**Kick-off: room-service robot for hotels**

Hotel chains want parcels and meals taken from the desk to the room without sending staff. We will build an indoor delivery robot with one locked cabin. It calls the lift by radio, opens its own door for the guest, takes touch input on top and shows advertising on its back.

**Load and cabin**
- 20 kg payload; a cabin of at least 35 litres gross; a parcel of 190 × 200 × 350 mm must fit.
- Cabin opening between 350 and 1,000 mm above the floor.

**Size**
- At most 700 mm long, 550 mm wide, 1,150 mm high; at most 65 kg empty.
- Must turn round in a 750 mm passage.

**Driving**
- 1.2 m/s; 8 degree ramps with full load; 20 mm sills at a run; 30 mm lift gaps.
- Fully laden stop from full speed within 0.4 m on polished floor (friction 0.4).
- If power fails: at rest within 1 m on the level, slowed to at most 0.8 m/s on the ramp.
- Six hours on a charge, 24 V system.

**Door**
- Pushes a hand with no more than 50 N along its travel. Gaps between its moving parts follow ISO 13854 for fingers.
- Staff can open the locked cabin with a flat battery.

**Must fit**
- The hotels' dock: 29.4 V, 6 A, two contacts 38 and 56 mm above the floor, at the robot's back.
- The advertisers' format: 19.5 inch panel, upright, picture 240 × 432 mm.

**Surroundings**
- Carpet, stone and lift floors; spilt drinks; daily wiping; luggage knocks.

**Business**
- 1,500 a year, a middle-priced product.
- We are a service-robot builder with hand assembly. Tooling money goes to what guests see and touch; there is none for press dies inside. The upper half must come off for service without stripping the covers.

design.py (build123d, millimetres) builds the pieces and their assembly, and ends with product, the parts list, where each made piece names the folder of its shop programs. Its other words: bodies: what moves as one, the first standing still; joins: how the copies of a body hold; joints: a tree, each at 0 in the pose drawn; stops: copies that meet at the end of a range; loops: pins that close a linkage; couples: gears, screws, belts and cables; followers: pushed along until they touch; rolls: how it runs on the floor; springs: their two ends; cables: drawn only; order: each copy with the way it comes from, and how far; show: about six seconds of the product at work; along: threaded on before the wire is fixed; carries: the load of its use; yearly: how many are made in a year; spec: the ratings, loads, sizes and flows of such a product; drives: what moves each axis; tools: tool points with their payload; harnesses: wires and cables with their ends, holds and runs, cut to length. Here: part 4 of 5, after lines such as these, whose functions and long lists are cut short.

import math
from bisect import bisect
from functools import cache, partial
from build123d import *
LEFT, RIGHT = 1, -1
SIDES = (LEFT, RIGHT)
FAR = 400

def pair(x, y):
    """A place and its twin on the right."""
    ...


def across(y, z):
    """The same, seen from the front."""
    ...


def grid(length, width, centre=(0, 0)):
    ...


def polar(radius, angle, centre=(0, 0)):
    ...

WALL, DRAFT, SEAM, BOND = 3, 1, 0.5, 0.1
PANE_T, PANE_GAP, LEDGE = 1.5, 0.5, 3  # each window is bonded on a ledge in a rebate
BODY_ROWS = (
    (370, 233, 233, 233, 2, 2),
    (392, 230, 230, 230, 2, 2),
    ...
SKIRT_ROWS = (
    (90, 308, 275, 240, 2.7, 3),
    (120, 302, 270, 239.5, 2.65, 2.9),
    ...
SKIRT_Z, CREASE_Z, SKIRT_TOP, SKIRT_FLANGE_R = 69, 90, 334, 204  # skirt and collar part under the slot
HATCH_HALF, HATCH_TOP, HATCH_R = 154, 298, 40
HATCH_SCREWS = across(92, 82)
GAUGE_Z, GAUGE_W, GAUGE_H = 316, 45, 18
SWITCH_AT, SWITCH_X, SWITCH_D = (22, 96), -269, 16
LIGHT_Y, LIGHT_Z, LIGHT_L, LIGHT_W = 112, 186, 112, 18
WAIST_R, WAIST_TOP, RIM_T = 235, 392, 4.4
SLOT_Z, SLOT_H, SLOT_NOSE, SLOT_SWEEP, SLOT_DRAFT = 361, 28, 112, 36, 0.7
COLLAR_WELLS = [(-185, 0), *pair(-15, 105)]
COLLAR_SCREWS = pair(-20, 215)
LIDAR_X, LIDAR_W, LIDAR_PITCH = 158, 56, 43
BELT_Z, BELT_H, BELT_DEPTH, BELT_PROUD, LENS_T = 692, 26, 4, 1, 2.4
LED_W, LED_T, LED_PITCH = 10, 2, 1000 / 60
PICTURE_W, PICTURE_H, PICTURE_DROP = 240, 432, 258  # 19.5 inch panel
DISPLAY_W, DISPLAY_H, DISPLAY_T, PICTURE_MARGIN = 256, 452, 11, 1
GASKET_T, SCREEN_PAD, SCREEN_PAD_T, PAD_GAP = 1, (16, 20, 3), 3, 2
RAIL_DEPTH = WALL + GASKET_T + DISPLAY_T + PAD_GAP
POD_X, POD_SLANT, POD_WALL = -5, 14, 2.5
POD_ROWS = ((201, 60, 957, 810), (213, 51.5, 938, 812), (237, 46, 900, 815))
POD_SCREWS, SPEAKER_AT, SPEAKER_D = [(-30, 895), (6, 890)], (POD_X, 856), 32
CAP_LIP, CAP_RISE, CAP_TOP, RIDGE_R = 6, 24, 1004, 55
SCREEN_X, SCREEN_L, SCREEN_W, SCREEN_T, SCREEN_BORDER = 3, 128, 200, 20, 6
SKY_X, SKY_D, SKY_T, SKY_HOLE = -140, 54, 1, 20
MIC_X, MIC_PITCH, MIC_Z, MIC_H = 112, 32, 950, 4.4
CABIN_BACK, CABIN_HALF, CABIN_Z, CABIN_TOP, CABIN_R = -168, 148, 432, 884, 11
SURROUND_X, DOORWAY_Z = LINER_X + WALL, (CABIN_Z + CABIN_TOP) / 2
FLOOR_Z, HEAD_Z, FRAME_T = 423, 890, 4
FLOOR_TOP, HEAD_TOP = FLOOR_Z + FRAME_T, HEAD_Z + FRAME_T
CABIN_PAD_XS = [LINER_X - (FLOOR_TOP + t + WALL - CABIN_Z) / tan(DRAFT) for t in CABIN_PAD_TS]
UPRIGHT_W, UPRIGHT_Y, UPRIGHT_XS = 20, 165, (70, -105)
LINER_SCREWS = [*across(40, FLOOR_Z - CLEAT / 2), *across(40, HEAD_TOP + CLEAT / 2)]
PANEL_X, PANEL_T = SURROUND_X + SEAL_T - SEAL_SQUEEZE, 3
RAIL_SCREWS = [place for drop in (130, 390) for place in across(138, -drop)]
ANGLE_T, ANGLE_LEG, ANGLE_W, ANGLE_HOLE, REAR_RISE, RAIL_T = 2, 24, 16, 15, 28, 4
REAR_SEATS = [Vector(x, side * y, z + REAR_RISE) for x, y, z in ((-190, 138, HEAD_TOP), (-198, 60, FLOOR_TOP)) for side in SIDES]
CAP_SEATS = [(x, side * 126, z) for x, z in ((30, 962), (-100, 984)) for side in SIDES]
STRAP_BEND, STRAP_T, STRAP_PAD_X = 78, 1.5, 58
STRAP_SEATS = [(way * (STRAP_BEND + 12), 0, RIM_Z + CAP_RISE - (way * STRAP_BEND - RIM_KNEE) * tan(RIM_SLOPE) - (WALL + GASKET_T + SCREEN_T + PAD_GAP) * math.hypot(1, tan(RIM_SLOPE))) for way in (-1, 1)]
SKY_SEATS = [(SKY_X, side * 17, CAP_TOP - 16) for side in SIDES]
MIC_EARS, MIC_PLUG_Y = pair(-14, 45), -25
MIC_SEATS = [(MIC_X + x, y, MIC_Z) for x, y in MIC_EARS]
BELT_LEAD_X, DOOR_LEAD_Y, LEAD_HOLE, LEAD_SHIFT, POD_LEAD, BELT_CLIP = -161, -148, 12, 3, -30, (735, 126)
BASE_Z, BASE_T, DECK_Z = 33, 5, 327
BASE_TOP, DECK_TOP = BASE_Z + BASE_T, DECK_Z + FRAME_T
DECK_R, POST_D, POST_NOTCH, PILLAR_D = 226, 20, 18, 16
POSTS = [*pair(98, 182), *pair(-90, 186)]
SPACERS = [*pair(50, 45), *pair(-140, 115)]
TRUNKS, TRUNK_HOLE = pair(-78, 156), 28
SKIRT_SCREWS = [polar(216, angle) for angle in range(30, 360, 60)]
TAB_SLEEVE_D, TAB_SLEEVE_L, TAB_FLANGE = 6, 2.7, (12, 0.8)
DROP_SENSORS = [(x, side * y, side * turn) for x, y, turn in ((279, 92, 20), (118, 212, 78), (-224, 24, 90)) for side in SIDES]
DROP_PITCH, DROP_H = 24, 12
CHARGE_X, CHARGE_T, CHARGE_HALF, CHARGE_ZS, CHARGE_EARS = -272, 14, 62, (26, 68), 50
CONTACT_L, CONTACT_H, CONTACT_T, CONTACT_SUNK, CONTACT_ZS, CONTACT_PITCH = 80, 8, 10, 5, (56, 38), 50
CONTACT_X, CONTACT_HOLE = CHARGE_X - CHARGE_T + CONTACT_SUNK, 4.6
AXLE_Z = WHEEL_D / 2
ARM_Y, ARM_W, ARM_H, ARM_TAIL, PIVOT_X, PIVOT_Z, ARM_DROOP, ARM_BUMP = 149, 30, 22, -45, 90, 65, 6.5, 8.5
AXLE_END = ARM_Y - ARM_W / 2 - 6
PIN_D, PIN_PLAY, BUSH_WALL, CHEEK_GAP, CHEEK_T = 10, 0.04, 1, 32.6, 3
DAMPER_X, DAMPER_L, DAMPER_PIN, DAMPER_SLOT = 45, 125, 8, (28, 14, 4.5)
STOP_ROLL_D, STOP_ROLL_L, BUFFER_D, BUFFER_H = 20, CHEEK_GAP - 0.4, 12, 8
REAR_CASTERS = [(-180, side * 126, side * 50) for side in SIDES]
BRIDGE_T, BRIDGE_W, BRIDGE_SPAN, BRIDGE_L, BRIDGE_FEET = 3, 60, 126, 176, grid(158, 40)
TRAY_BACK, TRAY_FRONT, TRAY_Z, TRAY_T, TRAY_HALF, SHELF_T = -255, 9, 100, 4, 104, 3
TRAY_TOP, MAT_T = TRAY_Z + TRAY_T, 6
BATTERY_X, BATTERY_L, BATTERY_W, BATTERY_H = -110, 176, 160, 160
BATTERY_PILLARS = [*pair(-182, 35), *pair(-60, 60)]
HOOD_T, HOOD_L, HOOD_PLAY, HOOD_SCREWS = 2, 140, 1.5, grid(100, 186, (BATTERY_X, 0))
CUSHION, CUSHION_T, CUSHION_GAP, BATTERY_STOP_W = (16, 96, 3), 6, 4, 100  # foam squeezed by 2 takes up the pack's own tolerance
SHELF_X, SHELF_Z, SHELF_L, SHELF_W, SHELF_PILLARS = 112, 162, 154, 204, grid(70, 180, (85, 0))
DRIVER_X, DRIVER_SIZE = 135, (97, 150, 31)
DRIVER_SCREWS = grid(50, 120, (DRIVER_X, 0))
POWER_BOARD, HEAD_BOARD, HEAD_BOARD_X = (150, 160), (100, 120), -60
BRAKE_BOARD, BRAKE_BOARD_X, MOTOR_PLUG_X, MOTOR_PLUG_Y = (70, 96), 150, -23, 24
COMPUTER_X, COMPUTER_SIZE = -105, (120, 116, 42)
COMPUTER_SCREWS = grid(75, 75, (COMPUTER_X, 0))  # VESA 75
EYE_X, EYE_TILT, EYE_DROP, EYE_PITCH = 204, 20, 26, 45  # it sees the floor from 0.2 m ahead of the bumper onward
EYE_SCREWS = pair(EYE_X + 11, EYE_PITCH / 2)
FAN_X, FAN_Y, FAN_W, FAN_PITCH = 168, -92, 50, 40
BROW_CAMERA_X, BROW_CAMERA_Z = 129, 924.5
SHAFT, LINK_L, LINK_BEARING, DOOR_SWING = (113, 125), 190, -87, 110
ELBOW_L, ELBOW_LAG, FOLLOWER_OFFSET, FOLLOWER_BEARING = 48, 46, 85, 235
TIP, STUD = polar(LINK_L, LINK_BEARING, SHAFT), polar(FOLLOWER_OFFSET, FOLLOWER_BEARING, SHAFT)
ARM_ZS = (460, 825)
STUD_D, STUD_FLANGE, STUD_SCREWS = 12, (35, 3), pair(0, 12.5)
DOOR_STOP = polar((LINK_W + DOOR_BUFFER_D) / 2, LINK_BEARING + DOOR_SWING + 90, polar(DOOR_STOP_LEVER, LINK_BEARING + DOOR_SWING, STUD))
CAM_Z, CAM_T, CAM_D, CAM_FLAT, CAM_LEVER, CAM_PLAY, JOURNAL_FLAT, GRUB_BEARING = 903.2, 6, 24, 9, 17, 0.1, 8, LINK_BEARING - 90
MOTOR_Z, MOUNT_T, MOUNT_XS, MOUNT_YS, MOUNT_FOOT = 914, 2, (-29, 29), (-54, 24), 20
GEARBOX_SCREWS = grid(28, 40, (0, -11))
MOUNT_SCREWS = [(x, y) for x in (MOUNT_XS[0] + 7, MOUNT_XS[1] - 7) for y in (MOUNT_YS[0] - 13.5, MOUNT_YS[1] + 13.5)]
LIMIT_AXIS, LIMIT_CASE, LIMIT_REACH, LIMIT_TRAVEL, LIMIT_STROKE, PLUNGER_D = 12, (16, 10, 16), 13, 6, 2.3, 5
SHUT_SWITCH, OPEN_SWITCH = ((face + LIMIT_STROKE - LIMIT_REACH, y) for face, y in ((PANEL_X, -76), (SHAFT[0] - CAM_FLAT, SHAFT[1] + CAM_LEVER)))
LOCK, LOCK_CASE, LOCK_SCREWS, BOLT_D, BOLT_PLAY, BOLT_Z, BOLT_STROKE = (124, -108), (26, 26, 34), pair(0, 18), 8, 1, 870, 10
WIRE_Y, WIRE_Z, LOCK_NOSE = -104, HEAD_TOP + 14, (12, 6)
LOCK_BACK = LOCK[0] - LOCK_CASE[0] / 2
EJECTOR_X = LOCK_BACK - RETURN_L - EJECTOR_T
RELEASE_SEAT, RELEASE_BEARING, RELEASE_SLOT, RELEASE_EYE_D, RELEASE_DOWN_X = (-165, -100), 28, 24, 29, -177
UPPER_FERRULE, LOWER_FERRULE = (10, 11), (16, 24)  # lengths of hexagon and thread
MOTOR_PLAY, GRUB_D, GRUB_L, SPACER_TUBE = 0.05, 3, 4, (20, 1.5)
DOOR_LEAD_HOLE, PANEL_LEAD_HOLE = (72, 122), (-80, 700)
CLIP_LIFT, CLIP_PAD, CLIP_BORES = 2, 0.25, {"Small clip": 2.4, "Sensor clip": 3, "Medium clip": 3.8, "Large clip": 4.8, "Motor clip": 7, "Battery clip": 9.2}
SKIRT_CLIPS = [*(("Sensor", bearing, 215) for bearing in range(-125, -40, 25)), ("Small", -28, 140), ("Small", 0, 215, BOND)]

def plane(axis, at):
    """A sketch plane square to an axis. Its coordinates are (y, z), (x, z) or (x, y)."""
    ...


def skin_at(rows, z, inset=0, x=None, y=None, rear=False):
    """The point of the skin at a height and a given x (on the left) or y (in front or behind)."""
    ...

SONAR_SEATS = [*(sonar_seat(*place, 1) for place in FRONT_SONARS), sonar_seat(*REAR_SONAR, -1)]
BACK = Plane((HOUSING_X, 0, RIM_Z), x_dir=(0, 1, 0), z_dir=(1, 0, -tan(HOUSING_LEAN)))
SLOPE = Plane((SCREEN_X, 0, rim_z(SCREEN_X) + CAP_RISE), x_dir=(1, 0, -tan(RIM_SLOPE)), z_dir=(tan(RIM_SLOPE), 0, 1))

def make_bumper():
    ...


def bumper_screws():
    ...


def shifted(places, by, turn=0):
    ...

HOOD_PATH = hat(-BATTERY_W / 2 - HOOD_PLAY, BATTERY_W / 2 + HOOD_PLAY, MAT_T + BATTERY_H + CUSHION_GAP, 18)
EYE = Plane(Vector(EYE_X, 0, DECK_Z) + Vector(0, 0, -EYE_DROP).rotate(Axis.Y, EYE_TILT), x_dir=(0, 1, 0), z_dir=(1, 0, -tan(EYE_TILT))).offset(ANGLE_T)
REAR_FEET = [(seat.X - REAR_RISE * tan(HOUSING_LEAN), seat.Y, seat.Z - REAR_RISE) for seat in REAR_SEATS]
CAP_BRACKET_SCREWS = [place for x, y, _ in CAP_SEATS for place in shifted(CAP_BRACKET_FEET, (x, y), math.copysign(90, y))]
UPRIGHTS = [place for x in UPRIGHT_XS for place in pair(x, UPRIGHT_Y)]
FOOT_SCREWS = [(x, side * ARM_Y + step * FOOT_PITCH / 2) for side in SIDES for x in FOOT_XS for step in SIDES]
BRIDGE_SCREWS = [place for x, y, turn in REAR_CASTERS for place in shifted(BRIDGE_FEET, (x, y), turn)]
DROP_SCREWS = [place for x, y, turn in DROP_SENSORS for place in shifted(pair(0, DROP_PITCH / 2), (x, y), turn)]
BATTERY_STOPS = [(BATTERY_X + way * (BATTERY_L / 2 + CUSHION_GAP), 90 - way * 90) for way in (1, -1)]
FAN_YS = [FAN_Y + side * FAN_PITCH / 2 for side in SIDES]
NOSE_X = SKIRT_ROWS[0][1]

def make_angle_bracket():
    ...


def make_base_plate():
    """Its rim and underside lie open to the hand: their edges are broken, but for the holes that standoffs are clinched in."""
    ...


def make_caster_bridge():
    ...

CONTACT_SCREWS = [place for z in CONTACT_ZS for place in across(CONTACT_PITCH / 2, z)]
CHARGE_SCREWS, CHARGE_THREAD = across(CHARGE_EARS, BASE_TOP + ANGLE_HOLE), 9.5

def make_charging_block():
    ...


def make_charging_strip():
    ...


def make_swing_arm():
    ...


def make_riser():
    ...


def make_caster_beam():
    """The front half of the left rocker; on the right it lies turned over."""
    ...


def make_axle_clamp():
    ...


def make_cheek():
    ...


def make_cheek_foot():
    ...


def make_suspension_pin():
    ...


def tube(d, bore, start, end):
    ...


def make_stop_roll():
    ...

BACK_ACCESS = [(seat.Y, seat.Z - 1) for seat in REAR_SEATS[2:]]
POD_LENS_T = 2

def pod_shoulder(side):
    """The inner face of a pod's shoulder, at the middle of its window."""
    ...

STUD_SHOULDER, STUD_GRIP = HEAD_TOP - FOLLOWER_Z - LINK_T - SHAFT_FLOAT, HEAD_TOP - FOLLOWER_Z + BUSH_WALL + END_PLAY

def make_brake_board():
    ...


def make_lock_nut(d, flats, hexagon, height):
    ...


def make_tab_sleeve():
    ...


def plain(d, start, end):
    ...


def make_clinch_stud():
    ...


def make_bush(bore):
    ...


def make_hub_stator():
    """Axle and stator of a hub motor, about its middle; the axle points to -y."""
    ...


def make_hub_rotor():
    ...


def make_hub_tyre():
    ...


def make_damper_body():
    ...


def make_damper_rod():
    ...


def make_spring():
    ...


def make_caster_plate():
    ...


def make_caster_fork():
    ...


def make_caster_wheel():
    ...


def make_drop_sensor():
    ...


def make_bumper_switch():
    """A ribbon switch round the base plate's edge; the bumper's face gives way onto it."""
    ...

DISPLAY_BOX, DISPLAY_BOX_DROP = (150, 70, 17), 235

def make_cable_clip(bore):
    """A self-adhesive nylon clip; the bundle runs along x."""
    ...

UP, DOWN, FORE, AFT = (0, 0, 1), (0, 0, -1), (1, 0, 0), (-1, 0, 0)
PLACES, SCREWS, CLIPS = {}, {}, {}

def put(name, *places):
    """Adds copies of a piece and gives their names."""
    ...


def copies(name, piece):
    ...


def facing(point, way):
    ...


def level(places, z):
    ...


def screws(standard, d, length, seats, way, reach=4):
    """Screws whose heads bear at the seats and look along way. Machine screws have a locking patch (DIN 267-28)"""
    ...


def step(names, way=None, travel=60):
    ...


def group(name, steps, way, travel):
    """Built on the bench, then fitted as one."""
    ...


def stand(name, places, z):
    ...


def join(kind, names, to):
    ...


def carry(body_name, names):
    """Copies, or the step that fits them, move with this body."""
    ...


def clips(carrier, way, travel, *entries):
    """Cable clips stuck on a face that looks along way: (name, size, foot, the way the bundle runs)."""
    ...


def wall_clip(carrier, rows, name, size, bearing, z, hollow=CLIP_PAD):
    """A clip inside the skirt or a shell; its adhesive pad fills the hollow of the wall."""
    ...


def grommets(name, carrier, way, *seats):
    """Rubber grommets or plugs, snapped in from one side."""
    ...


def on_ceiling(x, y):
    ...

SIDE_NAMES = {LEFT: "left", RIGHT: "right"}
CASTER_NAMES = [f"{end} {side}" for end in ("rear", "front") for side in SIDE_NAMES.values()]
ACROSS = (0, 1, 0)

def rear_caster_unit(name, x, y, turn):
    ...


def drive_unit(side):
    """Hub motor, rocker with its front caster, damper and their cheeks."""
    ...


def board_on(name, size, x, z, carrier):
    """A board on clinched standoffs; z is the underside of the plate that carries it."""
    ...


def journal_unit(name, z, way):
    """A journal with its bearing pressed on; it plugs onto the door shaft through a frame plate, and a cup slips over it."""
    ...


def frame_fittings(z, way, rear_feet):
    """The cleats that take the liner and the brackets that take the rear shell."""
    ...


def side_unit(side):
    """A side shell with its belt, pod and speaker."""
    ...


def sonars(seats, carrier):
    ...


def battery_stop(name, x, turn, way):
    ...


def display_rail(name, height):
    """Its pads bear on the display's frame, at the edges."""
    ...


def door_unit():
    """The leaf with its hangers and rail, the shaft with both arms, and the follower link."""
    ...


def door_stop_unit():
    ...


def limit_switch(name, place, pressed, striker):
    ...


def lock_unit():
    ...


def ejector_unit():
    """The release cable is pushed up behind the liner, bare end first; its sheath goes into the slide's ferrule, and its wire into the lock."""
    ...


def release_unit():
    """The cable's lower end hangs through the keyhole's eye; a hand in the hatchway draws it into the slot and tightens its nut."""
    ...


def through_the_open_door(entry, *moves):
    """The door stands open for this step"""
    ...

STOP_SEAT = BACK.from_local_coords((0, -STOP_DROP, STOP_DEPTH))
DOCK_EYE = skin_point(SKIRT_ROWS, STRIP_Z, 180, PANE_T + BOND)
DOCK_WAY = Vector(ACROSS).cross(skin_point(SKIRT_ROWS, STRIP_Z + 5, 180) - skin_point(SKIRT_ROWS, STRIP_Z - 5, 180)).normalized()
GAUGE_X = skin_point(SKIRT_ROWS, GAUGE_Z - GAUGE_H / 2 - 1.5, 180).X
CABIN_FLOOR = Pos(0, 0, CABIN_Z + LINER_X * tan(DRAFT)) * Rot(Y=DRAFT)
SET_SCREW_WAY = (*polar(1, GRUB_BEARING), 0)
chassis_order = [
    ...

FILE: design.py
    clips("Base plate-1", UP, 20, *[(f"charge {end}", "Large", (x, 0, BASE_TOP), AFT) for end, x in (("front", -25), ("middle", -125), ("rear", -225))], ("nose", "Medium", (232, 0, BASE_TOP), FORE),
          *[(f"tail {end}", "Sensor", (x, -18, BASE_TOP), AFT) for end, x in (("front", -45), ("rear", -145))],
          *[(f"{name} motor", "Motor", (60, side * MOTOR_PLUG_Y, BASE_TOP), FORE) for side, name in SIDE_NAMES.items()]),
    *board_on("Brake board", BRAKE_BOARD, BRAKE_BOARD_X, BASE_Z, "Base plate-1"),
    step(put("Bumper"), UP),
    step(stand("Tab sleeve", bumper_screws(), BASE_TOP), UP, 8),
    screws("ISO7380", 4, 8, level(bumper_screws(), BASE_TOP + TAB_SLEEVE_L + TAB_FLANGE[1]), UP),
    *group("charging contacts", [
        step(put("Charging block")),
        step(put("Charging strip", *[Pos(CONTACT_X, 0, z) for z in CONTACT_ZS]), AFT, 20),
        step(put("Contact sleeve", *[facing((CONTACT_X, y, z), FORE) for y, z in CONTACT_SCREWS]), FORE, 15),
        screws("ISO4762", 3, 14, [(CHARGE_X, y, z) for y, z in CONTACT_SCREWS], FORE),
        step(stand("Angle bracket", pair(CHARGE_X, CHARGE_EARS), BASE_TOP), FORE),
        screws("ISO7380", 4, 10, [(CHARGE_X + ANGLE_T, y, z) for y, z in CHARGE_SCREWS], FORE),
    ], UP, 60),
    screws("ISO7380", 4, 6, level(pair(CHARGE_X + ANGLE_HOLE, CHARGE_EARS), BASE_TOP + ANGLE_T), UP),
    step(put("Drop sensor", *[Pos(x, y, BASE_TOP) * Rot(Z=turn) for x, y, turn in DROP_SENSORS]), UP),
    screws("ISO7380", 3, 6, level(DROP_SCREWS, BASE_TOP + 2), UP),
    *[entry for name, place in zip(CASTER_NAMES, REAR_CASTERS) for entry in rear_caster_unit(name, *place)],
    screws("ISO4762", 5, 8, level(BRIDGE_SCREWS, BASE_TOP + BRIDGE_T), UP),
    *drive_unit(LEFT),
    *drive_unit(RIGHT),
    screws("ISO7380", 6, 16, level(FOOT_SCREWS, BASE_Z), DOWN),
    step(stand("Battery pillar", BATTERY_PILLARS, BASE_TOP) + stand("Shelf pillar", SHELF_PILLARS, BASE_TOP) + stand("Post", POSTS, BASE_TOP), UP, 200),
    screws("ISO7380", 6, 16, level(BATTERY_PILLARS + SHELF_PILLARS + POSTS, BASE_Z), DOWN),
    step(put("Battery tray", Pos(0, 0, TRAY_Z)), UP, 260),
    screws("ISO7380", 6, 16, level(BATTERY_PILLARS, TRAY_TOP), UP),
    *battery_stop("front", *BATTERY_STOPS[0], UP),
    step(join("glue", put("Battery mat", Pos(0, 0, TRAY_TOP)), "Battery tray-1"), UP, 260),
    step(put("Battery", Pos(BATTERY_X, 0, TRAY_TOP + MAT_T)), UP, 260),
    *battery_stop("rear", *BATTERY_STOPS[1], AFT),
    *group("battery hood", [
        step(put("Battery hood", Pos(BATTERY_X, 0, TRAY_TOP) * Rot(Z=90))),
        step(join("glue", put("Battery cushion", *[Pos(BATTERY_X + way * 45, 0, TRAY_TOP + HOOD_PATH[2][1] - CUSHION_T) for way in (1, -1)]), "Battery hood-1"), DOWN, 200),
        clips("Battery hood-1", ACROSS, 40, *[(f"hood {end}", "Large", (BATTERY_X + way * 30, HOOD_PATH[3][0] + HOOD_T, 225), AFT) for end, way in (("front", 1), ("rear", -1))]),
        clips("Battery hood-1", ACROSS, 40, ("trunk", "Motor", (BATTERY_X + 55, HOOD_PATH[3][0] + HOOD_T, 252), AFT)),
        clips("Battery hood-1", (0, -1, 0), 40, *[(f"skirt {end}", "Sensor", (BATTERY_X + x, -HOOD_PATH[3][0] - HOOD_T, 225), AFT) for end, x in (("front", 55), ("rear", 15))]),
        clips("Battery hood-1", UP, 20, *[(f"lead {end}", "Battery", (BATTERY_X + way * 45, 68, TRAY_TOP + HOOD_PATH[2][1] + HOOD_T), AFT) for end, way in (("front", 1), ("rear", -1))]),
    ], UP, 260),
    screws("ISO7380", 4, 6, level(HOOD_SCREWS, TRAY_TOP + HOOD_T), UP),
    *group("electronics shelf", [
        step(put("Board shelf", Pos(0, 0, SHELF_Z))),
        (power_board := board_on("Power board", POWER_BOARD, SHELF_X, SHELF_Z, "Board shelf-1"))[0],
        step(put("Servo driver", Pos(DRIVER_X, 0, SHELF_Z)), DOWN),
        clips("Servo driver-1", FORE, 20, *[(f"driver {name}", size, (DRIVER_X + DRIVER_SIZE[0] / 2, y, SHELF_Z - 18), DOWN) for name, size, y in (("front", "Medium", 0), ("side", "Small", 54))]),
        screws("ISO7380", 3, 8, level(DRIVER_SCREWS, SHELF_Z + SHELF_T), UP),
        *power_board[1:],
    ], UP, 220),
    screws("ISO7380", 6, 16, level(SHELF_PILLARS, SHELF_Z + SHELF_T), UP),
    *group("deck", [
        step(put("Deck")),
        grommets("Trunk grommet", "Deck-1", UP, *[Pos(x, y, DECK_TOP) for x, y in TRUNKS]),
        clips("Deck-1", DOWN, 20, *[(name, "Medium", (x, y, DECK_Z), AFT) for name, x, y in (("computer", 30, -40), ("lidar", 65, 0), ("eye", 80, 33))]),
        step(stand("Waist spacer", SPACERS, DECK_TOP), UP),
        screws("ISO7380", 6, 16, level(SPACERS, DECK_Z), DOWN),
        step(put("Lidar", Pos(LIDAR_X, 0, DECK_TOP)), UP, 100),
        screws("ISO4762", 2.5, 8, level(grid(LIDAR_PITCH, LIDAR_PITCH, (LIDAR_X, 0)), DECK_Z), DOWN),
        step(put("Computer", Pos(COMPUTER_X, 0, DECK_Z)) + put("Camera bracket", Pos(EYE_X, 0, DECK_Z)), DOWN),
        screws("ISO7380", 4, 10, level(COMPUTER_SCREWS, DECK_TOP), UP),
        screws("ISO7380", 3, 5, level(EYE_SCREWS, DECK_Z - ANGLE_T), DOWN),
        step(put("Depth camera", EYE.location), EYE.z_dir),
        screws("ISO7380", 3, 6, [EYE.from_local_coords((*place, -ANGLE_T)) for place in across(EYE_PITCH / 2, 0)], -EYE.z_dir),
        *group("fan", [
            step(put("Fan", Pos(FAN_X, FAN_Y, DECK_Z - ANGLE_HOLE - FAN_PITCH / 2))),
            step(put("Angle bracket", *[Pos(FAN_X, y, DECK_Z) * Rot(Y=180) for y in FAN_YS]), AFT),
            screws("ISO7380", 4, 18, [(FAN_X - ANGLE_T, y, DECK_Z - ANGLE_HOLE) for y in FAN_YS], AFT),
            step(put("Lock nut M4", *[facing((FAN_X + 10, y, DECK_Z - ANGLE_HOLE), FORE) for y in FAN_YS]), FORE, 10),
        ], DOWN, 60),
        screws("ISO7380", 4, 6, [(FAN_X - ANGLE_HOLE, y, DECK_Z - ANGLE_T) for y in FAN_YS], DOWN),
    ], UP, 80),
    screws("ISO7380", 6, 16, level(POSTS, DECK_TOP), UP),
    *group("skirt", [
        step(put("Skirt")),
        step(join("glue", put("Left skirt lens") + put("Right skirt lens") + put("Eye window"), "Skirt-1"), FORE, 100),
        step(join("glue", put("Left skirt LEDs"), "Left skirt lens-1") + join("glue", put("Right skirt LEDs"), "Right skirt lens-1"), AFT),
        *[wall_clip("Skirt-1", SKIRT_ROWS, f"wall {k}", *place) for k, place in enumerate(SKIRT_CLIPS, 1)],
        *sonars(SONAR_SEATS[:-1], "Skirt-1"),
    ], UP, 380),
    screws("ISO7380", 4, 8, level(SKIRT_SCREWS, SKIRT_TOP), UP),
    step(join("snap", put("Battery gauge", Pos(GAUGE_X, 0, GAUGE_Z)), "Skirt-1"), AFT, 80),
    *group("collar", [step(put("Collar")), step(join("glue", put("Waist ring"), "Collar-1"), UP, 20)], UP, 110),
    {"put": screws("ISO7380", 4, 20, level(COLLAR_SCREWS, SLOT_Z - SLOT_H / 2), UP)["put"], "path": [[0, 0, 22], [FAR, 0, 0]]},
    screws("ISO7380", 4, 6, level(COLLAR_WELLS, DECK_TOP + WALL), UP),
]

# The body is built on its own stand.
body_order = [
    *group("cabin frame", [
        step(put("Floor plate")),
        clips("Floor plate-1", DOWN, 20, ("stop lead", "Medium", (-125, 80, FLOOR_Z), (-0.6, -0.8, 0))),
        step(join("glue", [put(f"{end} cabin pad", Pos(x, 0, FLOOR_TOP))[0] for end, x in zip(("Front", "Rear"), CABIN_PAD_XS)], "Floor plate-1"), UP),
        step(stand("Upright", UPRIGHTS, 0), UP),
        screws("ISO7380", 6, 16, level(UPRIGHTS, FLOOR_Z), DOWN),
        *frame_fittings(FLOOR_Z, DOWN, REAR_FEET[2:]),
    ], UP, 60),
    *group("head", [
        step(put("Head plate")),
        grommets("Head grommet", "Head plate-1", UP, Pos(*DOOR_LEAD_HOLE, HEAD_TOP)),
        clips("Head plate-1", UP, 20, *[(f"{name} head", "Medium", (-12, side * 130, HEAD_TOP), (0, side, 0)) for side, name in SIDE_NAMES.items()],
              ("limits", "Small", (28, 22, HEAD_TOP), FORE), ("lock lead", "Medium", (55, -75, HEAD_TOP), (0.8, -0.6, 0)), ("door head", "Small", (54, 96, HEAD_TOP), ACROSS),
              ("display supply", "Medium", (-155, -40, HEAD_TOP), AFT), ("display signal", "Medium", (-150, 80, HEAD_TOP), FORE)),
        *board_on("Head board", HEAD_BOARD, HEAD_BOARD_X, HEAD_Z, "Head plate-1"),
        *frame_fittings(HEAD_TOP, UP, REAR_FEET[:2]),
        step(put("Brow camera", Pos(BROW_CAMERA_X, 0, HEAD_TOP)), UP),
        screws("ISO7380", 3, 8, level(pair(BROW_CAMERA_X, 9), HEAD_Z), DOWN),
        *limit_switch("shut switch", SHUT_SWITCH, LIMIT_STROKE, "Door panel-1"),
        step([put("Front cap bracket" if x > 0 else "Rear cap bracket", Pos(x, y, HEAD_TOP) * Rot(Z=math.copysign(90, y)))[0] for x, y, _ in CAP_SEATS], UP),
        screws("ISO7380", 4, 6, level(CAP_BRACKET_SCREWS, HEAD_TOP + ANGLE_T), UP),
    ], UP, 40),
    screws("ISO7380", 6, 16, level(UPRIGHTS, HEAD_TOP), UP),
    *group("back", [
        step(put("Rear shell")),
        step(join("glue", put("Display gasket", BACK.location * Pos(0, -PICTURE_DROP, WALL)), "Rear shell-1"), BACK.z_dir),
        step(join("glue", put("Display", BACK.offset(GASKET_T).location), "Display gasket-1"), BACK.z_dir),
        *[entry for name, (_, height) in zip(("upper", "lower"), RAIL_SCREWS[::2]) for entry in display_rail(name, height)],
        screws("TAPPING", 4.2, 13, [BACK.from_local_coords((*place, RAIL_DEPTH + RAIL_T)) for place in RAIL_SCREWS], BACK.z_dir),
        clips("Display rail-1", BACK.z_dir, 20, *[(f"rail {name}", "Medium", BACK.from_local_coords((y, RAIL_SCREWS[0][1], RAIL_DEPTH + RAIL_T)), BACK.y_dir * way)
                                                  for name, y, way in (("supply", -40, -1), ("signal", 55, 1))]),
        step(put("Stop button", facing(STOP_SEAT, -BACK.z_dir)), -BACK.z_dir),
        step(put("Panel nut", facing(STOP_SEAT + BACK.z_dir * WALL, BACK.z_dir)), BACK.z_dir),
    ], AFT, 140),
    screws("TAPPING", 4.2, 13, [seat + BACK.z_dir * ANGLE_T for seat in REAR_SEATS], BACK.z_dir),
    *group("cabin", [
        step(put("Cabin liner")),
        grommets("Blanking plug", "Cabin liner-1", FORE, *[facing((CABIN_BACK, *place), FORE) for place in BACK_ACCESS]),
        grommets("Liner grommet", "Cabin liner-1", DOWN, on_ceiling(*DOOR_LEAD_HOLE)),
        grommets("Stud grommet", "Cabin liner-1", DOWN, on_ceiling(*STUD)),
        grommets("Stop grommet", "Cabin liner-1", DOWN, on_ceiling(*DOOR_STOP)),
        grommets("Bolt grommet", "Cabin liner-1", DOWN, on_ceiling(*LOCK)),
        grommets("Shaft seal", "Cabin liner-1", DOWN, on_ceiling(*SHAFT)),
        grommets("Shaft seal", "Cabin liner-1", UP, CABIN_FLOOR * Pos(*SHAFT)),
    ], FORE, 500),
    step(put("Door surround"), FORE, 180),
    screws("ISO7380", 4, 16, [(SURROUND_X, y, z) for y, z in LINER_SCREWS], FORE),
    step(join("glue", put("Brow window") + put("Door seal", plane("x", SURROUND_X).location), "Door surround-1"), FORE, 180),
    *side_unit(LEFT),
    *side_unit(RIGHT),
    *door_stop_unit(),
    *door_unit(),
    *journal_unit("Lower", FLOOR_Z, DOWN),
    *journal_unit("Upper", HEAD_TOP, UP),
    step(put("Follower stud", Pos(*STUD, HEAD_TOP) * Rot(X=180)), UP, 140),
    screws("ISO7380", 4, 8, level(shifted(STUD_SCREWS, STUD), HEAD_TOP + STUD_FLANGE[1]), UP),
    through_the_open_door(step(put("Pin clip", Pos(*STUD, HEAD_TOP - STUD_GRIP - 1.05))), [-25, 0, 0], [0, 0, -200]),
    *lock_unit(),
    *ejector_unit(),
    *limit_switch("open switch", OPEN_SWITCH, 0, "Limit cam-1"),
    step(carry("door", put("Limit cam", Pos(*SHAFT, CAM_Z) * Rot(Z=-DOOR_SWING))), UP, 90),
    *group("door drive", [
        step(put("Motor mount", Pos(*SHAFT, HEAD_TOP) * Rot(Z=90))),
        step(put("Door motor", Pos(*SHAFT, MOTOR_Z)) + carry("door", put("Door motor shaft", Pos(*SHAFT, MOTOR_Z) * Rot(Z=LINK_BEARING))), UP, 30),
        screws("ISO7380", 4, 8, level(shifted(GEARBOX_SCREWS, SHAFT), MOTOR_Z - MOUNT_T), DOWN),
    ], UP, 100),
    screws("ISO7380", 4, 6, level(shifted(MOUNT_SCREWS, SHAFT), HEAD_TOP + MOUNT_T), UP, 100),
    step(carry("door", put("Set screw", facing((*polar(JOURNAL_FLAT + GRUB_L, GRUB_BEARING, SHAFT), CAM_Z + CAM_T / 2), SET_SCREW_WAY))), SET_SCREW_WAY, 30),
    *group("top", [
        step(put("Top cap")),
        step(join("glue", put("Sky window", Pos(SKY_X, 0, CAP_TOP - SKY_T)), "Top cap-1"), UP, 10),
        step(join("glue", put("Left vent membrane") + put("Right vent membrane") + put("Microphone membrane"), "Top cap-1"), DOWN, 90),
        step(join("glue", put("Screen gasket", SLOPE.offset(-WALL - GASKET_T).location), "Top cap-1"), DOWN, 90),
        step(join("glue", put("Touch panel", SLOPE.offset(-GASKET_T).location), "Screen gasket-1"), DOWN, 90),
        *group("strap", [
            step(put("Screen strap")),
            step(join("glue", put("Screen pad", *[SLOPE.location * Pos(way * STRAP_PAD_X, 0, -WALL - GASKET_T - SCREEN_T - PAD_GAP) for way in (1, -1)]), "Screen strap-1"), UP, 40),
        ], DOWN, 90),
        step(put("Sky camera", Pos(SKY_X, 0, SKY_SEATS[0][2])) + put("Microphones", Pos(MIC_X, 0, MIC_Z)), DOWN, 90),
        screws("TAPPING", 2.9, 9.5, [(x, y, z - STRAP_T) for x, y, z in STRAP_SEATS] + [(x, y, z - 2) for x, y, z in SKY_SEATS + MIC_SEATS], DOWN),
    ], UP, 80),
    *[through_the_open_door(screws("TAPPING", 4.2, 13, [(x, y, z - ANGLE_T) for x, y, z in CAP_SEATS if y * side > 0], DOWN), [0, 0, -200], [0, -side * 70, 0]) for side in SIDES],
    *[through_the_open_door(grommets("Blanking plug", "Cabin liner-1", DOWN, *[on_ceiling(x, y) for x, y, _ in CAP_SEATS if y * side > 0]), [0, 0, -200], [0, -side * 70, 0]) for side in SIDES],
]

# For service the body lifts off the chassis: its four screws lie under the tray; the plugs of trunk, Ethernet and skirt and the release cable's thumb nut lie just behind the hatch.
final_order = [
    *group("body", body_order, UP, 120),
    *[through_the_open_door(screws("ISO7380", 6, 16, [(x, y, FLOOR_TOP) for x, y in SPACERS if y * side > 0], UP), [0, 0, 200], [0, -side * 30, 0]) for side in SIDES],
    through_the_open_door(step(join("rests", put("Cabin tray", CABIN_FLOOR), "Cabin liner-1")), [0, 0, 130], [0, -16, 0], [345, 0, 0], [0, -60, 0]),
    release_unit(),
    {"group": "hatch", "steps": [
        step(put("Hatch")),
        step(join("glue", put("Dock window"), "Hatch-1"), AFT),
        step(join("glue", put("Dock receiver", Plane(DOCK_EYE, x_dir=ACROSS, z_dir=DOCK_WAY).location), "Dock window-1"), FORE, 90),
        *sonars(SONAR_SEATS[-1:], "Hatch-1"),
        step(put("Main switch", facing((SWITCH_X, *SWITCH_AT), AFT)), AFT),
        step(put("Panel nut", facing((SWITCH_X + WALL, *SWITCH_AT), FORE)), FORE, 90),
    ]},
    {"put": ["@hatch"], "turn": {"at": [-WAIST_R, 0, HATCH_TOP], "axis": list(ACROSS), "angle": 8}, "path": [[0, 0, -9], [-150, 0, 0]]},
    screws("ISO7380", 4, 8, [(TRAY_BACK - WALL, y, z) for y, z in HATCH_SCREWS], AFT),
]

# ======== Wiring ========
# Rails
#   24 V, 20 A fuse   battery > power board J1, main relay K1 (through the main switch, J4; the controller drops it at a low battery, and the dock raises it again);
#                     charged at 6 A from the strips through J3, the break contact of K3 and an 8 A fuse, also when flat or switched off
#   24 V, 13 A        stop relay K2, closed after a switched and fused precharge > J2 > servo driver, and a 2 A fuse > J9 > head board, door bridge
#   24 V, 5 A fuse    both converters of the power board, and J9 > the three of the head board
#   12 V, 2 A each    power board: computer (J7), and a 1 A fuse > skirt lights (J10), fan (J14)
#                     head board, first converter: touch panel (J7), and a 1 A fuse > lights (J4 to J6); second converter: display (J8), lock (J9)
#   5 V, 2 A each     controllers, amplifier, and a 1 A fuse > sonars, drop sensors, dock receiver (J10 to J13, J16, J17); lidar and cameras are fed by USB
# Stop
#   The button (J5) or the controller breaks the servo driver's quick-stop input (J8): it brakes from 1.2 m/s in 0.5 s and 0.3 m, on a floor of friction 0.5.
#   About a second later K2 drops, and the brake board's relays (J15) take each motor off the driver and short its phases, as they do whenever the power fails.
#   That drags 155 N at 1 m/s: the robot stops within 0.45 m, only creeps on a ramp, and can be pushed out of the way.
# Drives and inputs
#   hub motors with Hall sensors and encoders: one cable each to the brake board, and on to the servo driver, which has an RS485 link of its own (J8)
#   a second link runs in one line from the computer through the power board to the head board; a third, at 9600 baud, serves the sonars and the battery's BMS
#   door motor and its encoder: head board J2; limit switches: J3; bumper switch and drop sensors: power board J12, J13, J16, J17
#   lidar and depth camera: computer; brow and sky cameras, microphones and display: touch panel; Ethernet joins computer and panel
COLOURS = ("white", "yellow", "green", "blue", "orange", "violet", "grey", "brown")
SUPPLIES = ("+", "V")
harnesses = []


def power(ref):
    return {"board": "Power board-1", "ref": ref, "keyed": "by its label and the length of its lead"}


def head(ref):
    return {**power(ref), "board": "Head board-1"}


def brake(ref):
    return {**power(ref), "board": "Brake board-1"}


def inline(by, at, out, mate, **more):
    """One half of a plug pair that hangs in the run."""
    return {"by": by, "at": list(at), "out": list(out), "row": list(UP), "mates": mate, **more}


def socket(on, by, at, out, row=ACROSS):
    return {"on": on, "by": by, "at": list(at), "out": list(out), "row": list(row)}


def panel_socket(by, x, y):
    return socket("Touch panel-1", by, SLOPE.from_local_coords((x, y, -WALL - GASKET_T - SCREEN_T)), -SLOPE.z_dir)


def display_socket(by, y):
    return socket("Display-1", by, BACK.from_local_coords((y, DISPLAY_BOX[1] / 2 - DISPLAY_BOX_DROP, WALL + GASKET_T + DISPLAY_T + 10)), BACK.y_dir)


def computer_socket(by, y):
    return socket("Computer-1", by, (COMPUTER_X + COMPUTER_SIZE[0] / 2, y, DECK_Z - 24), FORE)


def driver_socket(by, y, out=AFT):
    return socket("Servo driver-1", by, (DRIVER_X + out[0] * DRIVER_SIZE[0] / 2, y, SHELF_Z - 17), out)


def sonar_socket(k):
    seat = SONAR_SEATS[k - 1]
    return socket(f"Sonar-{k}", "JST PH 4", seat.offset(-22).origin, -seat.z_dir, seat.x_dir)


def drop_socket(k):
    x, y, turn = DROP_SENSORS[k - 1]
    return socket(f"Drop sensor-{k}", "JST PH 3", (x, y, BASE_TOP + DROP_H), UP, (*polar(1, turn + 90), 0)) | {"keyed": "by its label"}


def tie(on, at, along):
    return {"tie": on, "at": list(at), "along": list(along)}


def fork(at, along):
    return {"at": list(at), "along": list(along)}


def wires(start, end, nets, size, amps, first=1, to=1):
    """One wire for each net, between successive pins of start and of end."""
    nets = nets.split()
    colours = ["black" if net == "GND" else "red" if net.startswith(SUPPLIES) else COLOURS[k % len(COLOURS)] for k, net in enumerate(nets)]
    return [[net, f"{start}.{first + k}", f"{end}.{to + k}", f"{size} {colours[k]}", amps] for k, net in enumerate(nets)]


def covered(cover, *way):
    return {"via": way, "cover": cover}


def harness(name, after, ends, runs, holds=None, **conductors):
    """Each ... in a run stands for the next of the harness's cut lengths."""
    lengths = iter(CUT_LENGTHS.get(name, ()))
    runs = [run if isinstance(run, dict) else {"via": run} for run in runs]
    for run in runs:
        run["via"] = [next(lengths, 0) if stop is ... else list(stop) if isinstance(stop, tuple) else stop for stop in run["via"]]
    used = {stop: CLIPS[stop] for run in runs for stop in run["via"] if isinstance(stop, str) and stop in CLIPS}
    harnesses.append({"name": name, "after": after, "ends": ends, "holds": used | (holds or {}), "runs": runs, **conductors})


def ready_made(name, after, kind, d, start, end, *way, holds=None):
    harness(name, after, {"a": start, "b": end}, [["a", *way, "b"]], holds, cables=[{"kind": kind, "d": d, "from": "a", "to": "b", "amps": 0.4}])


def up_the_post(side, gap):
    """Four ties on a rear upright."""
    return {f"t{k + 1}": tie(f"Upright-{3 if side == LEFT else 4}", (UPRIGHT_XS[1] + UPRIGHT_W / 2 + gap, side * (UPRIGHT_Y - 2), 460 + k * TIE_PITCH), UP) for k in range(4)}


TIE_PITCH, TRUNK_JOINT, SKIRT_JOINT = 124, (-112, 100, 252), (-150, -105, 225)
ALONG_THE_POST = ("t1", TIE_PITCH + 2, "t2", TIE_PITCH + 2, "t3", TIE_PITCH + 2, "t4")
CUT_LENGTHS = {
    "Battery lead": [175, 100],
    "Driver supply": [185],
    "Driver link": [150],
    "Left motor": [145, 47],
    "Left driver lead": [200],
    "Left drop sensor": [200, 100],
    "Right motor": [145, 47],
    "Right driver lead": [200],
    "Right drop sensor": [205, 100],
    "Brake relays": [85, 100],
    "Charging": [335, 60, 54],
    "Nose sensors": [95, 130, 75, 145, 145],
    "Tail sensors": [140, 175, 120, 110],
    "Computer lead": [165, 75],
    "Fan lead": [90],
    "Lidar lead": [120, 95],
    "Depth camera lead": [105, 110],
    "Skirt supply": [180, 50],
    "Skirt": [120, 110, 110, 110, 155, 115, 85, 85, 115, 135, 135],
    "Hatch": [60, 75, 95, 165, 225, 175, 200, 105, 195],
    "Trunk supply": [75, 90, 105, 55],
    "Trunk": [235, 85, 225, 115, 145],
    "Ethernet": [235, 205],
    "Left side": [125, 100, 80, 280, 65],
    "Right side": [125, 100, 80, 280, 65],
    "Display supply": [80, 72, 66],
    "Display signal": [40.5, 80, 145],
    "Door drive": [150],
    "Limit switches": [70, 160, 175],
    "Door lock": [105, 80],
    "Door light": [125, 200, 130, 140],
    "Touch panel lead": [125],
    "Brow camera lead": [150],
    "Microphone lead": [100],
    "Sky camera lead": [120],
}
harness("Battery lead", "@electronics shelf", {"pcb": power("J1"), "pack": socket("Battery-1", "XT60", (BATTERY_X - BATTERY_L / 2, 35, 245), AFT) | {"exit": list(UP)}},
        [["pcb", ..., (25, 66, 268), "lead front", 92, "lead rear", ..., (-200, 50, 286), "pack"]], wires=wires("pcb", "pack", "GND VBAT", "AWG12 silicone", 16))
harness("Driver supply", "@electronics shelf", {"pcb": power("J2"), "driver": driver_socket("XT60", -16)},
        [["pcb", ..., (38, -28, 225), (12, -22, 190), (28, -16, 148), "driver"]], wires=wires("pcb", "driver", "GND VDRIVE", "AWG12 silicone", 13))
harness("Driver link", "@electronics shelf", {"pcb": power("J8"), "driver": driver_socket("JST XH 4", -60)},
        [covered("twisted", "pcb", ..., (42, -68, 202), (24, -64, 175), (40, -60, 150), "driver")], wires=wires("pcb", "driver", "AD BD GND RUN", "AWG24", 0.05))
# The motors come with a hybrid cable of three 1 mm2 phases and seven thin cores
MOTOR_CORES = [*((phase, f"{colour} 1 mm2", 7) for phase, colour in zip("UVW", COLOURS[1:])), *zip(("ENC5V", "ENC0V", "HU", "HV", "HW", "EA", "EB"), ("red", "black", "white", *COLOURS[4:]), [0.05] * 7)]


def motor_nets(letter, beyond=""):
    """U and W have other names beyond the brake relays."""
    return [letter + net + beyond * (net in ("U", "W")) for net, _, _ in MOTOR_CORES]


def motor_cable(name, beyond=""):
    cores = [[net, str(pin), str(pin), colour, amps] for pin, (net, (_, colour, amps)) in enumerate(zip(motor_nets(name[0].upper(), beyond), MOTOR_CORES), 1)]
    return {"kind": "10x0.25 flex cable", "d": 7, "from": "a", "to": "b", "cores": cores}


for k, (side, name) in enumerate(SIDE_NAMES.items(), 1):
    harness(f"{name.capitalize()} motor", f"@{name} drive",
            {"a": socket(f"Hub motor stator-{k}", "mould", (0, side * AXLE_END, AXLE_Z), (0, -side, 0), FORE), "b": brake(f"J{k}") | {"out": list(AFT)}},
            [["a", ..., (14, side * 46, 56), f"{name} motor", ..., "b"]], cables=[motor_cable(name)])
    harness(f"{name.capitalize()} driver lead", "@electronics shelf", {"a": brake(f"J{k + 2}"), "b": driver_socket("Mini-Fit 2x5", side * MOTOR_PLUG_Y, FORE) | {"keyed": "by its label"}},
            [["a", ..., (205, side * MOTOR_PLUG_Y, 92), (236, side * MOTOR_PLUG_Y, 120), "b"]], cables=[motor_cable(name, "D")])
    harness(f"{name.capitalize()} drop sensor", "@electronics shelf", {"pcb": power(f"J{15 + k}"), "drop": drop_socket(2 + k)},
            [covered("twisted", "pcb", ..., (145, side * 110, 215), (112, side * 175, 195), "post", ..., "drop")],
            {"post": tie(f"Post-{k}", (*polar(POST_D / 2 + 1.4, side * 30, POSTS[k - 1]), 140), DOWN)}, wires=wires("pcb", "drop", f"+5VF GND DROP{name[0].upper()}", "AWG26", 0.03))
harness("Brake relays", "@electronics shelf", {"pcb": power("J15"), "coils": brake("J5")},
        [covered("twisted", "pcb", ..., (196, 52, 198), "driver side", ..., (178, 48, 100), "coils")], wires=wires("pcb", "coils", "HOLD GND", "AWG26", 0.07))
harness("Charging", "@electronics shelf",
        {"pcb": power("J3"),
         "plus": socket("Cap screw M3x14-1", "ring M3", (CHARGE_X, *CONTACT_SCREWS[0]), (0, -1, 0), FORE),
         "minus": socket("Cap screw M3x14-4", "ring M3", (CHARGE_X, *CONTACT_SCREWS[3]), ACROSS, FORE)},
        [covered("sleeve", "pcb", ..., (75, 28, 232), (24, 10, 200), (20, 2, 80), "charge front"), ["charge front", 102, "charge middle", 102, "charge rear"],
         ["charge rear", ..., "plus"], ["charge rear", ..., "minus"]],
        wires=wires("pcb", "plus", "VCHARGE", "AWG18", 6) + wires("pcb", "minus", "GND", "AWG18", 6, 2))
harness("Nose sensors", "@electronics shelf",
        {"pcb": power("J12"), "bumper": socket("Bumper switch-1", "lead", (NOSE_X - 18, 0, BASE_TOP - 0.5), UP), "drop1": drop_socket(1), "drop2": drop_socket(2)},
        [["pcb", ..., (194, 0, 202), (198, 0, 170), "driver front", ..., (200, 0, 65), "nose"], ["nose", ..., (275, 0, 55), "bumper"],
         *[covered("twisted", "nose", ..., (268, side * 22, 56), (284, side * 70, 78), f"drop{k}") for k, side in enumerate(SIDES, 1)]],
        wires=wires("pcb", "drop1", "+5VF GND DROP1", "AWG26", 0.03) + wires("pcb", "drop2", "+5VF GND DROP2", "AWG26", 0.03, 4) + wires("pcb", "bumper", "BUMP GND", "AWG26", 0.01, 7))
harness("Tail sensors", "@electronics shelf", {"pcb": power("J13"), "drop5": drop_socket(5), "drop6": drop_socket(6)},
        [covered("ties", "pcb", ..., (95, -100, 200), (66, -110, 165), "pillar", ..., (30, -50, 92), (-10, -20, 55), "tail front", 102, "tail rear"),
         *[["tail rear", ..., (-185, side * 9 - 7, 60), (-212, side * 20, 74), f"drop{k}"] for k, side in enumerate(SIDES, 5)]],
        {"pillar": tie("Shelf pillar-4", (*polar(PILLAR_D / 2 + 1.8, 0, SHELF_PILLARS[3]), 130), DOWN)},
        wires=wires("pcb", "drop5", "+5VF GND DROPA", "AWG26", 0.03) + wires("pcb", "drop6", "+5VF GND DROPB", "AWG26", 0.03, 4))
harness("Computer lead", "@deck", {"pcb": power("J7"), "pc": computer_socket("Micro-Fit 2x2", -40)}, [covered("twisted", "pcb", ..., (72, -50, 295), "computer", ..., "pc")], wires=wires("pcb", "pc", "+12V GND A B", "AWG22", 1.3))
harness("Fan lead", "@deck", {"pcb": power("J14"), "fan": socket("Fan-1", "lead", (FAN_X + 5, FAN_Y + 14, DECK_Z - ANGLE_HOLE - (FAN_PITCH + FAN_W) / 2), DOWN)},
        [["pcb", ..., "fan"]], wires=wires("pcb", "fan", "+12VF GND", "AWG26", 0.1))
ready_made("Lidar lead", "@deck", "USB cable", 3.8, socket("Lidar-1", "JST XH 4", (LIDAR_X, 0, DECK_TOP), DOWN), computer_socket("USB-A", 0), ..., (135, 0, 300), "lidar", ...)
ready_made("Depth camera lead", "@deck", "USB cable", 3.8, socket("Depth camera-1", "USB-C", EYE.from_local_coords((36, 0, 0)), -EYE.z_dir), computer_socket("USB-A", 33), ..., "eye", ...)
SKIRT_NETS = "+5VF GND AS BS +12VF GND LED"
harness("Skirt supply", "@electronics shelf", {"pcb": power("J10"), "joint": inline("JST SM 7", SKIRT_JOINT, FORE, "Skirt.joint")},
        [covered("twisted", "pcb", ..., (60, -86, 225), "skirt front", 42, "skirt rear", ..., "joint")], wires=wires("pcb", "joint", SKIRT_NETS, "AWG28", 0.1))
harness("Skirt", "Sonar-3",
        {"joint": inline("JST SM 7", SKIRT_JOINT, AFT, "Skirt supply.joint", after="@skirt"), **{f"sonar{k}": sonar_socket(k) for k in (1, 2, 3)},
         **{name: socket(f"{name.capitalize()} skirt LEDs-1", "JST PH 3", skin_at(SKIRT_ROWS, LIGHT_Z + 44, PANE_T + BOND + LED_T, y=side * LIGHT_Y), (-0.85, -0.42 * side, -0.3), UP) for side, name in SIDE_NAMES.items()}},
        [covered("twisted", "joint", ..., (-178, -128, 222), "wall 1", ..., "wall 2", ..., "wall 3", ..., "wall 4"), covered("twisted", "wall 4", ..., "wall 5", ..., (255, -70, 112), "sonar1"),
         covered("twisted", "sonar1", ..., (258, -28, 110), "sonar2"), covered("twisted", "sonar2", ..., (258, 28, 110), "sonar3"),
         ["wall 4", ..., "right"], ["right", ..., (215, -60, 215), "wall 6", ..., (215, 60, 215), "left"]],
        wires=[wire for start, end in (("joint", "sonar1"), ("sonar1", "sonar2"), ("sonar2", "sonar3")) for wire in wires(start, end, "+5VF GND AS BS", "AWG28", 0.06)]
        + wires("joint", "right", "+12VF GND LED", "AWG28", 0.1, 5) + wires("right", "left", "+12VF GND LED", "AWG28", 0.05))
harness("Hatch", "@electronics shelf",
        {"key": power("J4"), "bus": power("J11"), "volts": power("J6"), "sonar": sonar_socket(4),
         "switch": socket("Main switch-1", "JST XH 2", (SWITCH_X + 24, *SWITCH_AT), FORE),
         "dock": socket("Dock receiver-1", "JST PH 3", DOCK_EYE + DOCK_WAY * 10, DOCK_WAY),
         "bms": socket("Battery-1", "JST XH 3", (BATTERY_X - BATTERY_L / 2, 62, 232), AFT),
         "gauge": socket("Battery gauge-1", "JST PH 2", (GAUGE_X + 14, 0, GAUGE_Z - 3), FORE)},
        [["key", ..., "y"], covered("twisted", "bus", ..., "y"), ["volts", ..., "y"], covered("twisted", "y", ..., "hood front", 62, "hood rear"),
         ["hood rear", ..., (-205, 87, 200), (-215, 40, 170), (-234, 24, 118), (-233, 22, 103), "switch"], covered("twisted", "hood rear", ..., (-204, 88, 210), (-208, 35, 200), "sonar"),
         ["hood rear", ..., (-205, 87, 205), (-210, 30, 170), "dock"], covered("twisted", "hood rear", ..., (-208, 86, 228), "bms"), ["hood rear", ..., (-187, 88, 265), (-185, 50, 305), "gauge"]],
        {"y": fork((80, 92, 225), AFT)},
        wires=wires("key", "switch", "VKEY ON", "AWG24", 0.05) + wires("volts", "gauge", "VCTRL GND", "AWG26", 0.01) + wires("bus", "sonar", "+5VF GND AS BS", "AWG28", 0.03)
        + wires("bus", "dock", "+5VF GND IR", "AWG28", 0.01, 5) + wires("bus", "bms", "AS BS GND", "AWG28", 0.01, 8))
TRUNK_NETS, STOP_NETS = "VLOGIC VDOOR A GND GND B", "VCTRL SAFE STOPPED GND"
harness("Trunk supply", "@electronics shelf", {"base": power("J9"), "loop": power("J5"), "joint": inline("Micro-Fit 2x5", TRUNK_JOINT, FORE, "Trunk.joint")},
        [covered("twisted", "base", ..., "y"), ["loop", ..., "y"], covered("twisted", "y", ..., "trunk", ..., "joint")], {"y": fork((45, 88, 250), AFT)},
        wires=wires("base", "joint", TRUNK_NETS, "AWG20", 1.8) + wires("loop", "joint", STOP_NETS, "AWG24", 0.1, to=7))
harness("Trunk", "@head",
        {"joint": inline("Micro-Fit 2x5", TRUNK_JOINT, AFT, "Trunk supply.joint", after="@body"), "top": head("J1"),
         "stop": socket("Stop button-1", "JST PH 4", STOP_SEAT + BACK.z_dir * 19 - BACK.y_dir * (SWITCH_D / 2), -BACK.y_dir)},
        [covered("twisted", "joint", ..., (-152, 122, 252), (-120, 152, 258), (*TRUNKS[0], 315), "waist", ..., (-80, 161, 420), *ALONG_THE_POST, ..., (-78, 158, 915), (-72, 100, 945), "top"),
         covered("sleeve", "waist", ..., (-90, 140, 408), "stop lead", ..., (-185, 10, 392), "stop")],
        {"waist": fork((*TRUNKS[0], 378), UP), **up_the_post(LEFT, 3.4)},
        wires=wires("joint", "top", TRUNK_NETS, "AWG20", 1.8) + wires("joint", "stop", STOP_NETS, "AWG24", 0.1, 7))
ready_made("Ethernet", "@head", "Cat6 slim", 3.8, {**socket("Computer-1", "RJ45", (TRUNKS[1][0], -COMPUTER_SIZE[1] / 2, DECK_Z - 26), (0, -1, 0), FORE), "after": "@body"}, panel_socket("RJ45", -45, -85),
           ..., (TRUNKS[1][0], -135, 300), (*TRUNKS[1], 345), (-80, -161, 420), *ALONG_THE_POST, ..., (-65, -155, 905), (-50, -115, 920), holds=up_the_post(RIGHT, 2.2))
for k, (side, name) in enumerate(SIDE_NAMES.items(), 1):
    letter, shoulder, inward = name[0].upper(), pod_shoulder(side), (0, -side, 0)
    harness(f"{name.capitalize()} side", f"@{name} side",
            {"pcb": head(f"J{3 + k}"), "speaker": socket(f"Speaker-{k}", "solder", (SPEAKER_AT[0], side * (POD_ROWS[0][0] - WALL - 10), SPEAKER_AT[1]), inward, FORE),
             "pod": socket(f"Pod LEDs-{k}", "lead", shoulder.from_local_coords((POD_LEAD, 0, POD_LENS_T + LED_T)), shoulder.z_dir, shoulder.x_dir),
             "belt": socket(f"{name.capitalize()} belt LEDs-1", "lead", (BELT_LEAD_X, side * skin_at(BODY_ROWS, BELT_Z, BELT_DEPTH - BOND, x=BELT_LEAD_X).Y, BELT_Z), (*polar(1, -side * 55), 0), UP)},
            [["pcb", ..., (-50, side * 66, 925), (-15, side * 90, 908), "y"], ["y", ..., "pod"],
             covered("sleeve", "y", ..., (POD_X, side * 165, 885), "speaker"), covered("sleeve", "y", ..., (-28, side * 168, 885), (-45, side * 170, 770), (-90, side * 180, BELT_CLIP[0]), f"{name} wall", ..., "belt")],
            {"y": CLIPS[f"{name} head"]},
            wires=wires("pcb", "belt", f"+12VF GND LED{letter}", "AWG26", 0.2) + wires("pcb", "pod", f"+12VF GND LED{letter}", "AWG26", 0.04) + wires("pcb", "speaker", f"{letter}P {letter}N", "AWG26", 0.6, 4))
harness("Display supply", "@back", {"pcb": head("J8"), "lcd": display_socket("JST VH 2", -40)}, [["pcb", ..., (-118, -36, 932), "display supply", ..., (-184, -40, 893), "rail supply", ..., "lcd"]], wires=wires("pcb", "lcd", "+12VD GND", "AWG20", 1.3))
ready_made("Display signal", "@back", "HDMI cable", 3.8, display_socket("HDMI", 55), panel_socket("HDMI", -45, 80), ..., "rail signal", ..., (-185, 72, 890), "display signal", ..., (-70, 80, 912))
harness("Door drive", "@door drive",
        {"pcb": head("J2"), "motor": socket("Door motor-1", "JST PH 6", (SHAFT[0] - 15.5, SHAFT[1] - 90, MOTOR_Z + 16), AFT)}, [["pcb", ..., (-10, 48, 938), "motor"]],
        wires=wires("pcb", "motor", "M1 M2 +3V3 GND HALLA HALLB", "AWG26", 0.5))
harness("Limit switches", "@door drive",
        {"pcb": head("J3"), **{f"s{k}": socket(f"Limit switch-{k}", "lead", (x - LIMIT_CASE[0], y, HEAD_TOP + LIMIT_AXIS), AFT) for k, (x, y) in enumerate((SHUT_SWITCH, OPEN_SWITCH), 1)}},
        [["pcb", ..., (2, 28, 924), "limits"], ["limits", ..., (70, -10, 900), (95, -70, 903), "s1"], ["limits", ..., (52, 28, 905), (52, 70, 910), (56, 112, 912), (56, 135, 908), "s2"]],
        wires=wires("pcb", "s1", "SHUT GND", "AWG28", 0.01) + wires("pcb", "s2", "OPEN GND", "AWG28", 0.01, 3))
harness("Door lock", "@door drive", {"pcb": head("J9"), "lock": socket("Door lock-1", "lead", (LOCK[0] - 7, LOCK[1] + LOCK_CASE[1] / 2, HEAD_TOP + 27), ACROSS, FORE)},
        [["pcb", ..., (4, -44, 928), "lock lead", ..., "lock"]], wires=wires("pcb", "lock", "+12VD PULL BOLT GND", "AWG24", 0.35))
ELBOW = Vector(*polar(ELBOW_L, LINK_BEARING - ELBOW_LAG, SHAFT), ARM_ZS[1] - 1.6)
FOREARM = (Vector(*TIP, ELBOW.Z) - ELBOW).normalized()
harness("Door light", "@door drive",
        {"pcb": head("J6") | {"fitted_in_place": True}, "belt": socket("Door LEDs-1", "lead", skin_at(BODY_ROWS, BELT_Z, BELT_DEPTH - BOND, y=DOOR_LEAD_Y), (*polar(1, 140), 0), UP)},
        [covered("sleeve", "pcb", ..., (20, 40, 915), "door head", ..., (*DOOR_LEAD_HOLE, 905), (*DOOR_LEAD_HOLE, 870), (70, 128, 825), (74, 105, 805), "elbow", 92, "wrist", ..., (122, -60, 790), "door", ...,
          (PANEL_X - 8, *PANEL_LEAD_HOLE), (PANEL_X + 9, *PANEL_LEAD_HOLE), (164, -110, BELT_Z), "belt")],
        {name: tie("Door arm-2", ELBOW + FOREARM * reach, FOREARM) for name, reach in (("elbow", 20), ("wrist", 110))},
        wires=wires("pcb", "belt", "+12VF GND LEDD", "AWG26 flex", 0.2))
harness("Touch panel lead", "@door drive", {"pcb": head("J7"), "panel": panel_socket("JST XH 5", -20, -35)}, [["pcb", ..., (-60, -10, 940), (-30, -5, 950), "panel"]],
        wires=wires("pcb", "panel", "+12V GND AUDL AUDR GND", "AWG22", 0.7))
ready_made("Brow camera lead", "@door drive", "USB cable", 2.8, socket("Brow camera-1", "JST GH 4", (BROW_CAMERA_X - 11, 0, HEAD_TOP + 16), AFT), panel_socket("JST GH 4", 15, -30), ..., (60, 5, 912))
ready_made("Microphone lead", "Microphones-1", "USB cable", 2.8, socket("Microphones-1", "JST GH 4", (MIC_X - 6, MIC_PLUG_Y, MIC_Z - 4.5), AFT), panel_socket("JST GH 4", 40, -70), ..., (70, -40, 932))
ready_made("Sky camera lead", "Microphones-1", "USB cable", 2.8, socket("Sky camera-1", "JST GH 4", (SKY_X, 0, SKY_SEATS[0][2] - 10), DOWN), panel_socket("JST GH 4", -50, 28), ..., (-100, 14, 952))
# The release cable's sheath runs back over the head plate in a bow that gives the ejector its stroke, and down behind the liner to the deck.
SHEATH_WAY = (("ejector", (EJECTOR_X - UPPER_FERRULE[0], WIRE_Y, WIRE_Z), AFT), ("chassis", (-100, RELEASE_SEAT[1], 955), AFT), ("chassis", (RELEASE_DOWN_X, RELEASE_SEAT[1], HEAD_Z), DOWN),
              ("chassis", (RELEASE_DOWN_X, RELEASE_SEAT[1], FLOOR_Z), DOWN), ("chassis", (*RELEASE_SEAT, SLOT_Z), DOWN), ("release", (*RELEASE_SEAT, DECK_TOP + LOWER_FERRULE[0]), DOWN))
WIRE_WAY = (("ejector", (EJECTOR_X + UPPER_FERRULE[1], WIRE_Y, WIRE_Z), FORE), ("chassis", (LOCK_BACK - LOCK_NOSE[1], WIRE_Y, WIRE_Z), FORE))

if __name__ == "__main__":
    assembly = Compound(children=[
        *copies("Base plate", make_base_plate()),  # Base plate
        *copies("Bumper switch", make_bumper_switch()),  # Bumper switch
        *copies("Large clip", make_cable_clip(CLIP_BORES["Large clip"])),  # Large clip
        *copies("Medium clip", make_cable_clip(CLIP_BORES["Medium clip"])),  # Medium clip
        *copies("Sensor clip", make_cable_clip(CLIP_BORES["Sensor clip"])),  # Sensor clip
        *copies("Motor clip", make_cable_clip(CLIP_BORES["Motor clip"])),  # Motor clip
        *copies("Brake board", make_brake_board()),  # Brake board
        *copies("Bumper", make_bumper()),  # Bumper
        *copies("Tab sleeve", make_tab_sleeve()),  # Tab sleeve
        *copies("Charging block", make_charging_block()),  # Charging block
        *copies("Charging strip", make_charging_strip()),  # Charging strip
        *copies("Contact sleeve", tube(CONTACT_HOLE - 0.1, 3.2, 0, CHARGE_T - CONTACT_SUNK)),  # Contact sleeve
        *copies("Angle bracket", make_angle_bracket()),  # Angle bracket
        *copies("Drop sensor", make_drop_sensor()),  # Drop sensor
        *copies("Caster plate", make_caster_plate()),  # Caster plate
        *copies("Caster fork", make_caster_fork()),  # Caster fork
        *copies("Caster wheel", make_caster_wheel()),  # Caster wheel
        *copies("Caster bridge", make_caster_bridge()),  # Caster bridge
        *copies("Clinch stud", make_clinch_stud()),  # Clinch stud
        *copies("Lock nut M5", make_lock_nut(5, 8, 4.7, 6.2)),  # Lock nut M5
        *copies("Swing arm", make_swing_arm()),  # Swing arm
        *copies("Riser", make_riser()),  # Riser
        *copies("Caster beam", make_caster_beam()),  # Caster beam
        *copies("Cheek", make_cheek()),  # Cheek
        *copies("Spring", make_spring()),  # Spring
        *copies("Stop roll", make_stop_roll()),  # Stop roll
        *copies("Buffer", plain(BUFFER_D, -BUFFER_H, 0)),  # Buffer
        *copies("Damper rod", make_damper_rod()),  # Damper rod
        *copies("Damper body", make_damper_body()),  # Damper body
        *copies("Arm bush", make_bush(PIN_D)),  # Arm bush
        *copies("Damper pin", plain(DAMPER_PIN, 0, ARM_W)),  # Damper pin
        *copies("Hub motor stator", make_hub_stator()),  # Hub motor stator
        *copies("Hub motor rotor", make_hub_rotor()),  # Hub motor rotor
        *copies("Hub motor tyre", make_hub_tyre()),  # Hub motor tyre
        *copies("Axle clamp", make_axle_clamp()),  # Axle clamp
        *copies("Cheek foot", make_cheek_foot()),  # Cheek foot
        *copies("Suspension pin", make_suspension_pin()),  # Suspension pin
